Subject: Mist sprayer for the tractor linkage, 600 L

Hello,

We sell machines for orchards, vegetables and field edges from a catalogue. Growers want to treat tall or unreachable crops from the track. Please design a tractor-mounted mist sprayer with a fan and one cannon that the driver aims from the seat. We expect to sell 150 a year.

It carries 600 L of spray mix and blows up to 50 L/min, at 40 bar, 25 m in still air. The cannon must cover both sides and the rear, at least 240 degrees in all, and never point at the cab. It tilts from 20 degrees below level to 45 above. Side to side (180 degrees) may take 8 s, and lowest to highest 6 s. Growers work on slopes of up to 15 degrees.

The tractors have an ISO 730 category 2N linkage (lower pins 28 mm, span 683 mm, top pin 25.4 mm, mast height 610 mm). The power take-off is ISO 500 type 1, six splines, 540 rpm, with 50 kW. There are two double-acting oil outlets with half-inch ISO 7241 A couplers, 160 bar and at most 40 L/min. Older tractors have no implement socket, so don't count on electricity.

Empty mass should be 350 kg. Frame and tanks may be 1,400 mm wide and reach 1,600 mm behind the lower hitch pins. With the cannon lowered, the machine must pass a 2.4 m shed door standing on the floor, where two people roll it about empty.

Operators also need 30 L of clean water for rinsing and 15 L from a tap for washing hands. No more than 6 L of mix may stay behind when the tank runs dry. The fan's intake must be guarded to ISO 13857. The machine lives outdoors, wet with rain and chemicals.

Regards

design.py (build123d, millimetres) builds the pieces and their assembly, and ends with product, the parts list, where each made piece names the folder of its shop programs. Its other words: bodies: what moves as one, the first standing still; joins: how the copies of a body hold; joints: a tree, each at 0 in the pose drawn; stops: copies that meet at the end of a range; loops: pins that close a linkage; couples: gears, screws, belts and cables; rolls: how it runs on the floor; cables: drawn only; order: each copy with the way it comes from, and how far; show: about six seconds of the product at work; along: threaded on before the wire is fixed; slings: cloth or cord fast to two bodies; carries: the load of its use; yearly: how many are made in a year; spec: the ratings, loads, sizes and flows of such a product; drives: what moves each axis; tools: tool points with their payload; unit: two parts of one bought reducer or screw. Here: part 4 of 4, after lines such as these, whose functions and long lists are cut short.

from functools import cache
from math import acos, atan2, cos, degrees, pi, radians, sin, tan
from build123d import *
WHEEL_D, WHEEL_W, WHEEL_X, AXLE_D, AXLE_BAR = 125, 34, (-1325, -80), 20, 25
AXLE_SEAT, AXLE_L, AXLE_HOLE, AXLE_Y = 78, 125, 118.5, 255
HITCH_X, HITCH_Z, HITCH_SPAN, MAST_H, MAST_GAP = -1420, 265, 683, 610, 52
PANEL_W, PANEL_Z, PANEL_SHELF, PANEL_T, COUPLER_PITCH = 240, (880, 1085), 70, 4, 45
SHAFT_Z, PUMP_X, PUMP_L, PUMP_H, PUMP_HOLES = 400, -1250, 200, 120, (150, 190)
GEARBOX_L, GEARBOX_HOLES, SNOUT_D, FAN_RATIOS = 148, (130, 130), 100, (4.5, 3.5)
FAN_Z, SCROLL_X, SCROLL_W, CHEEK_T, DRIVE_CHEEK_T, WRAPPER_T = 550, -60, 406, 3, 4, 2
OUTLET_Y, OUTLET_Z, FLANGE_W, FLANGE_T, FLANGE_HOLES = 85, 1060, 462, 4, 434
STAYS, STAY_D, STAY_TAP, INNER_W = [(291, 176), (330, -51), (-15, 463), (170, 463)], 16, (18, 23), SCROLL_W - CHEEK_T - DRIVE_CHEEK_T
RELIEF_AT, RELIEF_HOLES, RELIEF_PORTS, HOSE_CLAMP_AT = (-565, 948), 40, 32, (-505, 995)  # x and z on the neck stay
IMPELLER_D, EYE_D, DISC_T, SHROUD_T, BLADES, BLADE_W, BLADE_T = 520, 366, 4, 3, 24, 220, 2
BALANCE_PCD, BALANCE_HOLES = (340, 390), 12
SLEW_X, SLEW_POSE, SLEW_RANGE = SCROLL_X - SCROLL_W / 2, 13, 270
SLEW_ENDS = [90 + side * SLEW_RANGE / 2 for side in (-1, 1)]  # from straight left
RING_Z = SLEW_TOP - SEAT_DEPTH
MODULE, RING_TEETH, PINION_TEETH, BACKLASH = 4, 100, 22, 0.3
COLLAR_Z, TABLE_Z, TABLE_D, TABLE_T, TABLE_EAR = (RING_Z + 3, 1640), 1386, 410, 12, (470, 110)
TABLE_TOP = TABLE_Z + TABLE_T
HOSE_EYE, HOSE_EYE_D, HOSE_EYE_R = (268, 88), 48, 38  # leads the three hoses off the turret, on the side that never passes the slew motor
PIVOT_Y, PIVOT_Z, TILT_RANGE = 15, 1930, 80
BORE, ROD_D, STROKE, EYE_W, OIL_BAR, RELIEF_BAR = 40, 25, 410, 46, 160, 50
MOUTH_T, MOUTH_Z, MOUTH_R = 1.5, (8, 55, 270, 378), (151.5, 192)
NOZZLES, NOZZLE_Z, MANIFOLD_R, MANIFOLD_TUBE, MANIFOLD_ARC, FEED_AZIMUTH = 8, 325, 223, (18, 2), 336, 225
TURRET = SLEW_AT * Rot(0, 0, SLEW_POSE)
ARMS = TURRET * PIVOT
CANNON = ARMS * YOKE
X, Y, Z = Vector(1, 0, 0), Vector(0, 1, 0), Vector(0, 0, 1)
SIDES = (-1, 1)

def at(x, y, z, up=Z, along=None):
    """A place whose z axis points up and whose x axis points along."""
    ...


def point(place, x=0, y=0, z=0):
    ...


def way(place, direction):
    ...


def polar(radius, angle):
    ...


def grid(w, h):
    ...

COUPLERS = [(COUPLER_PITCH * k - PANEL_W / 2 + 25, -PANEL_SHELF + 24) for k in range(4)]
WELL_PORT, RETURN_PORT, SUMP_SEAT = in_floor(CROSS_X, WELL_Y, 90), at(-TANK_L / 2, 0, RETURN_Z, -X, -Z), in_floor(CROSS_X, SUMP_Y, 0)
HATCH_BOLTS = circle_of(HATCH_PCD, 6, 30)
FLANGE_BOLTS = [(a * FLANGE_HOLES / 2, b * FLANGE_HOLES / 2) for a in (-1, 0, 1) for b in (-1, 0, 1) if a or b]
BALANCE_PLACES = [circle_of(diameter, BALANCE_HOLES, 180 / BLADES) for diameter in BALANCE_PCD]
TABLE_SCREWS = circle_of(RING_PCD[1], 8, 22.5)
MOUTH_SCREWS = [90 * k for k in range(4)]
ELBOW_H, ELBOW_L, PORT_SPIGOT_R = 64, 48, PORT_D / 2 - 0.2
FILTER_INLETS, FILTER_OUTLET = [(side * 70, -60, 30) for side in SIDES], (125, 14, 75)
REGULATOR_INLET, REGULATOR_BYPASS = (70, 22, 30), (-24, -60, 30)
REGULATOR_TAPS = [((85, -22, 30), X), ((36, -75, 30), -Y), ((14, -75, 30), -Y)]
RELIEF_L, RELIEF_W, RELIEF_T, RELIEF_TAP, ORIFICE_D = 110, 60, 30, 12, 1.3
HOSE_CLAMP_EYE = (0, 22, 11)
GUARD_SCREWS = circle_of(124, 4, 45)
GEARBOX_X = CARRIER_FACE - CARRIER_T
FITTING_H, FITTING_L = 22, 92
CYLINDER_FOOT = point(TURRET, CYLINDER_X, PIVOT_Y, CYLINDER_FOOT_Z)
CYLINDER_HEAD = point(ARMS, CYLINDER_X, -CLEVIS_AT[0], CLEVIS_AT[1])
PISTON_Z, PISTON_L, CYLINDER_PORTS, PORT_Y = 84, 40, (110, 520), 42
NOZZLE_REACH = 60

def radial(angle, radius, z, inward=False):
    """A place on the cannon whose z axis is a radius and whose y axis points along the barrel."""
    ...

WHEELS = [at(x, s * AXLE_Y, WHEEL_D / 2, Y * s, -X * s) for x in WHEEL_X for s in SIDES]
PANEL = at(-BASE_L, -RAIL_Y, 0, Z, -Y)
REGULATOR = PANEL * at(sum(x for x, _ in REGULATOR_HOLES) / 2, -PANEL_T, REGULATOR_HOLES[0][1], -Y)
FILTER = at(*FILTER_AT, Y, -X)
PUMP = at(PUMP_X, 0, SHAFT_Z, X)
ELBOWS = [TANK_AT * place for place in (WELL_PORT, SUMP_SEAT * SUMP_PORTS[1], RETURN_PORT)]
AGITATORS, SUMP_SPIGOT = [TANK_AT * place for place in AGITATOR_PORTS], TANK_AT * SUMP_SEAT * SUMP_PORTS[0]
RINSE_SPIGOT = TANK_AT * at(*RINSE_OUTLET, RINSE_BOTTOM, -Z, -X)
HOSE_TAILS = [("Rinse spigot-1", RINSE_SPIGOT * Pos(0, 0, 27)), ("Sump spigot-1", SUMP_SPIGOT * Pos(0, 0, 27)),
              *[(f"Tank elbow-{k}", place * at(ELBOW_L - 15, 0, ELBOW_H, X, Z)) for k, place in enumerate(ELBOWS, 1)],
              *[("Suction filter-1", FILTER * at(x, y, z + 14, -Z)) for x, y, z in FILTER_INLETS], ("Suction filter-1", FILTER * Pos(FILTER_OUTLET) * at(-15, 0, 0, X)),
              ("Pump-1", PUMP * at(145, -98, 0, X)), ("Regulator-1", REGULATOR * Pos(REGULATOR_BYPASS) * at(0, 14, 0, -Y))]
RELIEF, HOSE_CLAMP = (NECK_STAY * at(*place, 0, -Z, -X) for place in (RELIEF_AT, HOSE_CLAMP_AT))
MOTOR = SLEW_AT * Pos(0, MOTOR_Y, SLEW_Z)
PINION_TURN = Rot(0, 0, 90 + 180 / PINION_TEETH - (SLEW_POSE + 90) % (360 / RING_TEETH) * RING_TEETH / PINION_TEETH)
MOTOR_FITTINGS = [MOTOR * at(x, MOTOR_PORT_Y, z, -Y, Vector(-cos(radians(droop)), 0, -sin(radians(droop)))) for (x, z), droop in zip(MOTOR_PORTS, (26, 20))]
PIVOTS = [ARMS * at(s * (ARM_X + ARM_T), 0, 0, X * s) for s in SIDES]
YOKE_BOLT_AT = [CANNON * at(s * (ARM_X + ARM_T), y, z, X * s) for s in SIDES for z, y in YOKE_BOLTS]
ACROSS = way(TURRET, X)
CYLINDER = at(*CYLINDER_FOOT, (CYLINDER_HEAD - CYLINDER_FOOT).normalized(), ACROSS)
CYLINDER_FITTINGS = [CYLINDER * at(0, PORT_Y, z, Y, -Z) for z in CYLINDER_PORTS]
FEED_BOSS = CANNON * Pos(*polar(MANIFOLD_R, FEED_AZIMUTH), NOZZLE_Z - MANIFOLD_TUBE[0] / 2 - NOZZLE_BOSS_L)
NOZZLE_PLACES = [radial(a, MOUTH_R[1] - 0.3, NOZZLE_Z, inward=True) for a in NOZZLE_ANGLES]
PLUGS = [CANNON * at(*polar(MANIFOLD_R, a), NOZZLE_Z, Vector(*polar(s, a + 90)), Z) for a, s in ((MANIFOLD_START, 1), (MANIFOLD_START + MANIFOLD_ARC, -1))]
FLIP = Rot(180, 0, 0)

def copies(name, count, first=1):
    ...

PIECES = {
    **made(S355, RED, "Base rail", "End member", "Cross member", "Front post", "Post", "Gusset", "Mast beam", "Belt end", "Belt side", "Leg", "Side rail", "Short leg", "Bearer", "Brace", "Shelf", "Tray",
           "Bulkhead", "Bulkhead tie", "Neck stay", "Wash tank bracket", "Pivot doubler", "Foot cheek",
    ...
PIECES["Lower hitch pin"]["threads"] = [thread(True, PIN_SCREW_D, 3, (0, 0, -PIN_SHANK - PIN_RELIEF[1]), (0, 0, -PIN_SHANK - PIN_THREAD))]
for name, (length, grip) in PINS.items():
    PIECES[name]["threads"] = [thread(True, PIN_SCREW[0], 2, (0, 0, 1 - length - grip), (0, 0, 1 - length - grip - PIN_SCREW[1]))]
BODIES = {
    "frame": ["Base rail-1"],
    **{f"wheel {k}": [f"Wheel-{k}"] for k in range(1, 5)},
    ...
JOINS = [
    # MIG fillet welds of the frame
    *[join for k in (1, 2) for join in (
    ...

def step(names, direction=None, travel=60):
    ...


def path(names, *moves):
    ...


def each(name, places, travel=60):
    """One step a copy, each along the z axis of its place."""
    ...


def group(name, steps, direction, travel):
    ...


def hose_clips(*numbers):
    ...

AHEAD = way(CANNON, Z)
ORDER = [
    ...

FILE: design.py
    *[path(f"{name}-{k}", Z * rise, X * (40 if x > 0 else -200), (0, 6 * y, lift if x > 0 and y > 0 else 0)) for name, rise, lift in (("Pump bolt", -45, 0), ("Pump nut", 21, 120))
      for k, (x, y) in enumerate(grid(*PUMP_HOLES), 1)],
    *group("gearbox", [step(["Gearbox-1", "Gearbox input-1", "Gearbox output-1"]),
                       *group("carrier", [step("Fan carrier-1"), step(["Fan drum-1", "Drum sleeve-1"], X), step(["Back plate-1", "Drum flange-1"], X)], X, 300),
                       step(copies("Gearbox bolt, thread lock", 4), X, 130)], X, 400),
    step(copies("Carrier bolt", 8), X, 170), path(copies("Carrier nut", 4), X * -22, Y * -120), path(copies("Carrier nut", 4, 5), X * -22, Y * 120), step("Selector rod, thread lock-1", Y, 300),
    path("Shaft guard-1", Z * 260, X * -60, Z * 500), step("Shaft guard-2", -Z, 70), {"put": ["Guard clip-1"], "in_place": "opened"},
    *[path(f"Guard bolt, thread lock-{k}", X * 25, Y * 1.5 * y, Z * 700) for k, (y, _) in enumerate(GUARD_SCREWS, 5)],
    step("Fan key-1", Y, 40),
    *group("impeller", [step("Impeller disc-1"), step(copies("Impeller blade", BLADES), X), step("Impeller shroud-1", X), step(["Clutch rotor-1", "Clutch drum-1"], X, 260),
                        step(copies("Impeller bolt, thread lock", 6), -X), step(copies("Balance screw", 4), X, 260), step(copies("Balance nut", 2), -X),
                        *[path(f"Balance nut-{k}", X * -20, (0, -y / 2, -z / 2), X * 80) for k, (y, z) in enumerate(BALANCE_PLACES[1][::BALANCE_HOLES // 2], 3)]], X, 120),
    step("Hub washer-1", X, 220), step("Hub bolt, thread lock-1", X, 220),
    *group("scroll", [step("Drive cheek-1"), step(copies("Weld nut", 6), X), step("Wrapper-1", X), step(copies("Weld nut", 3, 15), -Y),
                      *group("intake cheek", [step("Intake cheek-1"), step(copies("Weld nut", 8, 7), -X)], X, 60), step("Outlet flange-1", Z),
                      path("Neck baffle-1", Y * 15, Z * 140), step(copies("Baffle bolt", 2), -Y), path(copies("Baffle nut", 2), Y * 60, Z * 140),
                      step(copies("Scroll stay", 2, 3), Z, 120), path("Scroll stay-1", Z * -70, Y * -STAYS[0][0], X * 450),
                      path("Scroll stay-2", (0, -STAYS[1][0], -STAYS[1][1]), X * 450), step(copies("Stay bolt, thread lock", 4), -X), step(copies("Stay bolt, thread lock", 4, 5), X)], X, 330),
    *[path(f"Scroll bolt, thread lock-{k}", X * -25, Y * (600 if y > -1 else -600)) for k, (y, z) in enumerate(HATCH_BOLTS, 1)],
    step(copies("Neck bolt, thread lock", 3), Y), step("Inlet cone-1", X, 180), step("Grille-1", X), step(copies("Grille bolt, thread lock", 8), X),
    *group("main tank", [step("Main tank-1"), *each("Sump", [SUMP_SEAT]), *each("Tank elbow", ELBOWS), *each("Sump spigot", [SUMP_SPIGOT], 30), *each("Agitator", AGITATORS), step("Lid ring-1", Z),
                         step(copies("Tank boss", 2, 3), Z), *hose_clips(2, 3, 4, 5),
                         *group("hand-wash tank", [step("Hand-wash tank-1"), step(copies("Tank boss", 2), Y), step("Tap-1", -Y, 80), step("Breather-1", Z), step("Tank neck-1", Z), step("Tank cap-1", Z),
                                                   step("Wash tank bracket-1", Y), step(copies("Wash tank bolt, thread lock", 2), Y)], Z, 300),
                         step(copies("Wash tank bolt, thread lock", 2, 3), Z), step("Filler basket-1", Z, 260), step("Lid-1", Z)], Z, 1100),
    *[path(f"{name}-{k}", Z * 75, Y * s * 120) for name in ("Clamp sleeve", "Tank pad", "Tank clamp", "Clamp bolt") for k, s in enumerate(SIDES, 1)], step(copies("Clamp nut", 2), -Z, 30),
    *group("rinse tank", [step("Rinse tank-1"), step(copies("Tank boss", 4, 5), -Z), step("Rinse spigot-1", -Z), step("Tank neck-2", Z), step("Tank cap-2", Z)], -Y, 400), step(copies("Shelf bolt, thread lock", 4), -Z, 30),
    *hose_clips(1, *range(6, len(HOSE_TAILS) + 1)),
    *group("transition", [step("Outlet flange-2"), step("Transition half-1", Z), step("Transition half-2", Z, 220), step("Slew plate-1", Z), step("Ring guard-1", Z), step(copies("Stop lug", 2), Z, 110)], Z, 100),
    step(["Slewing ring inner-1", "Slewing ring gear-1"], Z, 120), step(copies("Ring screw, thread lock", 8), Z, 90), step("Felt seal-1", Z, 120),
    path(["Slew motor-1", "Slew motor shaft-1"], Z * -56, Y * -200), *[path(f"Motor bolt, thread lock-{k}", Z * -40, Y * -200) for k in (1, 2)],
    *[path(f"{name}-{k}", Z * rise, (0.6 * x, 0.6 * y, 0), Z * 400) for name, rise in (("Flange bolt", 25), ("Flange nut", -20)) for k, (x, y) in enumerate(FLANGE_BOLTS, 1)], *each("Motor fitting", MOTOR_FITTINGS),
    step("Pinion key-1", way(PINION_TURN, X), 10), step("Pinion-1", Z, 100), step("Pinion washer-1", Z, 80), step("Pinion bolt, thread lock-1", Z, 80),
    step(copies("Cover spacer", 2), Z, 110), step("Pinion cover-1", Z, 110), step(copies("Cover screw, thread lock", 2), Z, 120),
    step(copies("Table spacer", 8), Z, 80),
    *group("turret", [step("Turning plate-1"), step("Collar-1", Z, 150), step("Striker-1", -Z), step("Collar stay-1", Z, 120),
                      step("Upright-1", -ACROSS), step("Upright-2", ACROSS), step("Upright tie-1", way(TURRET, Y), 120), step("Pivot doubler-1", -ACROSS), step("Pivot doubler-2", ACROSS),
                      step("Foot cheek-1", ACROSS), step("Cylinder boss-1", ACROSS), step("Grommet-1", Z, 30)], Z, 140),
    *[path(f"Table screw, thread lock-{k}", Z * 100, way(TURRET, (x / 2, y / 2, 0)), Z * 600) for k, (x, y) in enumerate(TABLE_SCREWS, 1)],
    *group("arms", [step("Hoop-1"), step("Arm-1", -ACROSS), step("Arm-2", ACROSS), step("Clevis stub-1", ACROSS), step("Clevis-1", ACROSS), *each("Pivot bush", PIVOTS)], Z, 200),
    step("Pivot pin-1", ACROSS), step("Pivot pin-2", -ACROSS), step("Pin nut-1", -ACROSS), step("Pin nut-2", ACROSS),
    path(["Tilt cylinder-1", "Tilt cylinder rod-1"], Z * -70, ACROSS * 120),
    step(["Cylinder foot pin-1", "Cylinder pin-1"], ACROSS, 110), step(copies("Pin nut", 2, 3), -ACROSS, 30), *each("Hose fitting", CYLINDER_FITTINGS),
    *group("duct", [step("Air duct-1"), step("Band clamp-1", -Z), step("Band clamp-2", AHEAD)], Z, 700),
    *group("cannon", [step("Barrel-1"), step("Yoke-1", -AHEAD, 120), step("Mouth band-1", AHEAD, 240), step("Mouth-1", AHEAD, 240), *each("Mouth screw, thread lock", [radial(a, 0, 0) for a in MOUTH_SCREWS], 30),
                      *group("manifold", [step("Manifold-1"), *each("Nozzle boss", NOZZLE_PLACES, 30), step(f"Nozzle boss-{NOZZLES + 1}", -AHEAD, 30),
                                          *each("Manifold plug", [place * FLIP for place in PLUGS], 15), step("Hose tail-1", -AHEAD, 30)], AHEAD, 150),
                      *each("Nozzle", NOZZLE_PLACES, 20)], AHEAD, 150),
    *each("Yoke bolt", YOKE_BOLT_AT, 40), step(copies("Yoke nut", 3), ACROSS, 20), step(copies("Yoke nut", 3, 4), -ACROSS, 20),
]


def on(body, place, position, direction=None):
    """A point of a hose, given in the coordinates of a place."""
    return [body, list(point(place, *position)), *([list(way(place, Vector(direction).normalized()))] if direction else [])]


def run(*points):
    return [["frame", list(p)] for p in points]


def hose(d, finish, *through):
    return {"d": d, "finish": finish, "through": list(through)}


def to_coupler(k):
    """Up the front post, over a bow, and round the loop that hangs at the hitch end while hose k is parked."""
    (x, y), dx, dz = COUPLERS[3 - k], -14 * (k % 2), 14 * (k // 2)
    top = point(PANEL, x, y, PANEL_Z[1] + 44)
    bow = [(-1348 + across, -362 + dz - angle / 15, 560 + up) for angle in range(0, 181, 45) for across, up in [polar(62 - dx, angle)]]
    return [*run((-1286 - dx, -358 + dz, 400), *bow, (-1410 + dx, -378 + dz, 400), (-1410 + dx, -480, 275 - dz), (-1410 + dx, -640 - dz, 400), (-1410 + dx, -705 - dz, 680), (-1410 + dx, -645 - dz, 985),
                 (-1410 + dx, -540 - dz, 1140 + 10 * k), (-1410, top.Y - 65, top.Z + 62 + 14 * k)), ["frame", list(top), [0, 0, -1]]]


def slack_loop(k):
    """From the turret's eye down beside the scroll to the neck stay: hose 0 and 1 of the tilt cylinder, 2 of the spray."""
    across, back = [(-1, -11), (10, 3), (-7, 7)][k]
    eye = [on("turret", TURRET, (HOSE_EYE[0] + across, HOSE_EYE[1] + back, z), -Z) for z in (TABLE_TOP + 10, TABLE_Z - 15)]
    return [*eye, *run((-62 - 8 * k, 320 + 14 * k, 1150), (-165, 440 + 15 * k, 930), (-255, 525 + 16 * k, 750), (-360, 520 + 16 * k, 735), (-415, 430 + 16 * k, 860 + 15 * k))]


def relief_port(k, side):
    """Where hose k meets the relief valve, at its rear or its front; the oil's way is forward."""
    return on("frame", RELIEF, (-side * RELIEF_L / 2, (k - 0.5) * RELIEF_PORTS, RELIEF_T / 2), X)


def cable_tie(place):
    """Round the four hoses of the parked loop."""
    return hose(3, "white plastic", *[on("frame", place, (*polar(18, angle), 0)) for angle in range(0, 361, 45)])


def tap(k):
    return on("frame", REGULATOR, *REGULATOR_TAPS[k])


FERRULE = (FITTING_L, 0, FITTING_H / 2)
HOSE = "black rubber"
# There is no electric supply. Oil: two double-acting outlets of the tractor, 160 bar, 1/4 inch hoses. The throttles in the fittings are set
# to 2 L/min for the slew motor (hoses 1 and 2) and 6 L/min for the tilt cylinder (3 and 4), whose lines pass the relief valve; centring the spools stops both axes.
# The restrictors ahead of the relief valve let 8 L/min reach it, whatever the tractor gives, so that the return line stays free of pressure.
# Liquid: narrow well, sump or rinse tank, selector and filter, pump (32 mm bore), the regulator's inlet (13); from its taps to the manifold (10) and the two agitators, and by its bypass to the tank.
# Pressure hoses have crimped ends. Cable ties also hold the hoses to posts, legs, rails, belt and uprights; those are left undrawn
# The three hoses to the turret slide in the turning plate's eye, which stops 27 degrees short of the slew motor. Between eye and neck stay they hang free for 1.25 m,
# and the ends of the slew take up 1.05 m of that; the loop is given as fixed to the frame
CABLES = [
    *[hose(13, HOSE, on("frame", place, FERRULE, X),
           *run((-500, -270 + 20 * k, 1090 - 30 * k), (-622 - 14 * k, -342, 900 + 8 * k), (-632 - 14 * k, -342, 600), (-640 - 14 * k, -342, 300), (-760, -345, 148 + 14 * k), (-900, -290, 150 + 14 * k), (-1000, -272, 150 + 14 * k),
                (-1110, -274, 150 + 14 * k), (-1200, -274, 158 + 14 * k), (-1262 + 14 * k, -302, 220), (-1280 + 14 * k, -352, 300)), *to_coupler(k)) for k, place in enumerate(MOTOR_FITTINGS)],
    *[hose(13, HOSE, on("cylinder", place, FERRULE, X), *([on("cylinder", CYLINDER, (6, PORT_Y + 65, 100), -Z)] if k else []), *slack_loop(k), relief_port(k, 1)) for k, place in enumerate(CYLINDER_FITTINGS)],
    *[hose(13, HOSE, relief_port(k, -1),
           *run((-650, 316 + 4 * k, 921 + 37 * k), (-664, 338 + 14 * k, 885 + 45 * k), (-668, 346 + 14 * k, 800), (-680 - 14 * k, 340, 600), (-680 - 14 * k, 340, 260),
                (-780, 340, 98 + 14 * k), (-1000, 340, 98 + 14 * k), (-1085, 335, 148 + 14 * k), (-1140, 220, 150 + 14 * k), (-1165, 0, 150 + 14 * k),
                (-1165, -150, 152 + 14 * k), (-1200, -240, 160 + 14 * k), (-1265 + 14 * k, -280, 215 + 5 * k), (-1286 + 14 * k, -336, 308)), *to_coupler(k + 2)) for k in range(2)],
    hose(40, HOSE, on("frame", ELBOWS[0], (ELBOW_L, 0, ELBOW_H), X), on("frame", SUMP_SPIGOT, (0, 0, 50), -Z)),
    hose(40, HOSE, on("frame", ELBOWS[1], (ELBOW_L, 0, ELBOW_H), X), on("frame", FILTER, FILTER_INLETS[0], Z)),
    hose(38, "clear", on("frame", RINSE_SPIGOT, (0, 0, 50), Z), *run((-850, -300, 205), (-905, -150, 180), (-965, 150, 183)), on("frame", FILTER, FILTER_INLETS[1], Z)),
    hose(40, HOSE, on("frame", FILTER, FILTER_OUTLET, X), *run((-1165, 350, 255)), on("frame", PUMP, (160, -98, 0), -X)),
    hose(21, HOSE, on("frame", PUMP, (-135, 70, -125), (-39, 52, -59)), *run((-1430, -300, 620), (-1420, -460, 715), (-1392, -620, 900), (-1390, -585, 1060)), on("frame", REGULATOR, REGULATOR_INLET, -X)),
    hose(14, HOSE, tap(0), *run((-1395, -565, 960), (-1392, -540, 860), (-1384, -380, 775), (-1382, -150, 755), (-1382, 200, 755), (-1382, 340, 700), (-1350, 420, 560), (-1335, 470, 300), (-1255, 470, 185)),
         on("frame", AGITATORS[1], (0, 0, 50), -Z)),
    hose(14, HOSE, tap(1), *run((-1415, -380, 830), (-1400, -260, 700), (-1340, -215, 520), (-1322, -212, 300), (-1230, -205, 222), (-1100, -182, 200)), on("frame", AGITATORS[0], (0, 0, 50), -Z)),
    hose(40, HOSE, on("frame", REGULATOR, REGULATOR_BYPASS, -Y), *run((-1420, -230, 825), (-1410, -95, 920)), on("frame", ELBOWS[2], (ELBOW_L, 0, ELBOW_H), -X)),
    hose(17, "#14286e rubber", tap(2), *run((-1396, -345, 830), (-1384, -220, 792), (-1382, 0, 790), (-1382, 200, 795), (-1380, 520, 845), (-1250, 612, 850), (-800, 612, 850), (-680, 580, 865), (-640, 440, 960), (-600, 330, 1014)),
         on("frame", HOSE_CLAMP, HOSE_CLAMP_EYE, -X), *run((-435, 345, 998)), *[[body, place, *[[-v for v in heading] for heading in rest]] for body, place, *rest in slack_loop(2)[::-1]],
         on("turret", TURRET, (195, 170, 1540)), on("turret", TURRET, (20, 212, 1650)), on("turret", TURRET, (-190, 190, 1800)),
         on("turret", TURRET, (-262, PIVOT_Y, PIVOT_Z), (0, -1, 0.4)), on("cannon", ARMS, (-235, -330, -20), (0.1, -1, -0.3)), on("cannon", FEED_BOSS, (0, 0, -36), Z)),
    cable_tie(at(-1417, -652, 985, Vector(0, 0.35, 1).normalized())), cable_tie(at(-1417, -712, 680)), cable_tie(at(-1417, -480, 268, Y)),
]

SLEW_TRAVEL = [end - SLEW_POSE for end in SLEW_ENDS]
product = {
    "name": "Tractor-mounted robotic mist sprayer, 600 L",
    "yearly": 150,
    "pieces": PIECES,
    "bodies": BODIES,
    "joins": JOINS,
    "joints": [
        {"name": "slew", "type": "hinge", "on": "frame", "moves": "turret", "at": [SLEW_X, OUTLET_Y, RING_Z + 22], "axis": [0, 0, 1], "range": SLEW_TRAVEL},
        {"name": "tilt", "type": "hinge", "on": "turret", "moves": "cannon", "at": list(ARMS.position), "axis": list(-ACROSS), "range": [0, TILT_RANGE]},
        {"name": "cylinder swing", "type": "hinge", "on": "turret", "moves": "cylinder", "at": list(CYLINDER_FOOT), "axis": list(-ACROSS)},
        {"name": "cylinder stroke", "type": "slide", "on": "cylinder", "moves": "piston", "at": list(point(CYLINDER, 0, 0, PISTON_Z + STROKE)), "axis": list(way(CYLINDER, Z))},
        {"name": "pinion", "type": "hinge", "on": "frame", "moves": "pinion", "at": list(MOTOR.position), "axis": [0, 0, 1]},
        {"name": "pto", "type": "hinge", "on": "frame", "moves": "drive line", "at": [PUMP_X, 0, SHAFT_Z], "axis": [-1, 0, 0]},  # turned by the tractor, 540 rpm
        {"name": "fan", "type": "hinge", "on": "frame", "moves": "fan", "at": [GEARBOX_X, 0, FAN_Z], "axis": [-1, 0, 0]},
        {"name": "top pin", "type": "hinge", "on": "frame", "moves": "top pin", "at": [HITCH_X, 0, HITCH_Z + MAST_H], "axis": [0, 1, 0]},
        *[{"name": f"wheel {k}", "type": "hinge", "on": "frame", "moves": f"wheel {k}", "at": list(point(place, 0, 0, AXLE_SEAT + WHEEL_W / 2)), "axis": [0, 1, 0]} for k, place in enumerate(WHEELS, 1)],
    ],
    "stops": [*[{"joint": "slew", "at": end, "between": ["Striker-1", f"Stop lug-{k}"]} for k, end in enumerate(SLEW_TRAVEL, 1)],
              *[{"joint": "tilt", "at": end, "between": ["Tilt cylinder rod-1", "Tilt cylinder-1"]} for end in (0, TILT_RANGE)]],
    "loops": [{"between": ["piston", "cannon"], "at": list(CYLINDER_HEAD), "axis": list(ACROSS)}],
    "couples": [
        {"follows": "pinion", "drive": "slew", "ratio": -RING_TEETH / PINION_TEETH, "between": ["Pinion-1", "Slewing ring gear-1"]},
        {"follows": "fan", "drive": "pto", "ratio": -FAN_RATIOS[0], "between": ["Gearbox output-1", "Gearbox input-1"], "unit": True},
    ],
    "drives": [
        # Slew: the motor's 160 N m through 100 : 22 at peak. Tilt: the cylinder at the relief valve's 50 bar, pulling 3.8 kN (rated) and pushing 6.3 kN (peak)
        # on its lever as drawn, 429 mm; at the top of the range the lever is 132 mm, which leaves 500 and 830 N m against 70 of weight.
        {"joint": "slew", "by": ["Slew motor-1", "Slew motor shaft-1"], "rated": 400, "peak": 690, "speed": 25},
        {"joint": "tilt", "by": ["Tilt cylinder-1", "Tilt cylinder rod-1"], "rated": 1500, "peak": 2500, "speed": 15, "brake": True},
    ],
    "tools": [{"on": "Mouth-1", "at": list(point(CANNON, 0, -MOUTH_R[1], MOUTH_Z[3])), "payload_kg": 0.5}],
    "slings": [["Air duct-1", "turret", "cannon"]],
    "rolls": {"along": [1, 0, 0], "wheels": [[f"wheel {k}", f"Wheel-{k}"] for k in range(1, 5)]},
    "cables": CABLES,
    "order": ORDER,
    "carries": [{"on": ["Main tank-1"], "newtons": 6000}],
    "show": [
        {"move": {"tilt": 45, "pto": 180}, "seconds": 1.3},
        {"move": {"slew": 165, "tilt": 30, "pto": 540}, "seconds": 2.2},
        {"move": {"slew": 80, "tilt": 75, "pto": 760}, "seconds": 1.3},
        {"move": {"slew": 0, "tilt": 0, "pto": 1080}, "seconds": 1.8},
    ],
    "spec": {
        "grams": 391400, "size": [None, None, 2150], "rpm": 540 * FAN_RATIOS[0], "use": "vehicle, outdoor, wet",
        # The tanks are vented and bear their own head of liquid; the manifold bears what the pump gives.
        "loads": [{"in": "Main tank-1", "bar": 0.15}, {"in": "Rinse tank-1", "bar": 0.05}, {"in": "Hand-wash tank-1", "bar": 0.05}, {"in": "Manifold-1", "bar": 50},
                  # The full machine on the tractor's links, and the slew motor stalled on a stop.
                  {"on": "Top hitch pin-1", "newtons": 9200, "way": [-1, 0, 0]}, *[{"on": pin, "newtons": 6800, "way": [0.68, 0, 0.73]} for pin in copies("Lower hitch pin", 2)],
                  {"joint": "slew", "newton_metres": 690},
                  # The head's 70 kg on a bump of 4.2 g, and braked at 1.4 g.
                  {"on": "Slew plate-1", "newtons": 2900, "way": [0, 0, -1]}, {"on": "Turning plate-1", "newtons": 950, "way": [-1, 0, 0]}],
        "flows": [{"of": "water", "bar": 50, "in": list(point(FEED_BOSS, 0, 0, -33)), "out": list(point(NOZZLE_PLACES[0], 0, 52, NOZZLE_REACH)), "bore": 1.5}],
    },
}
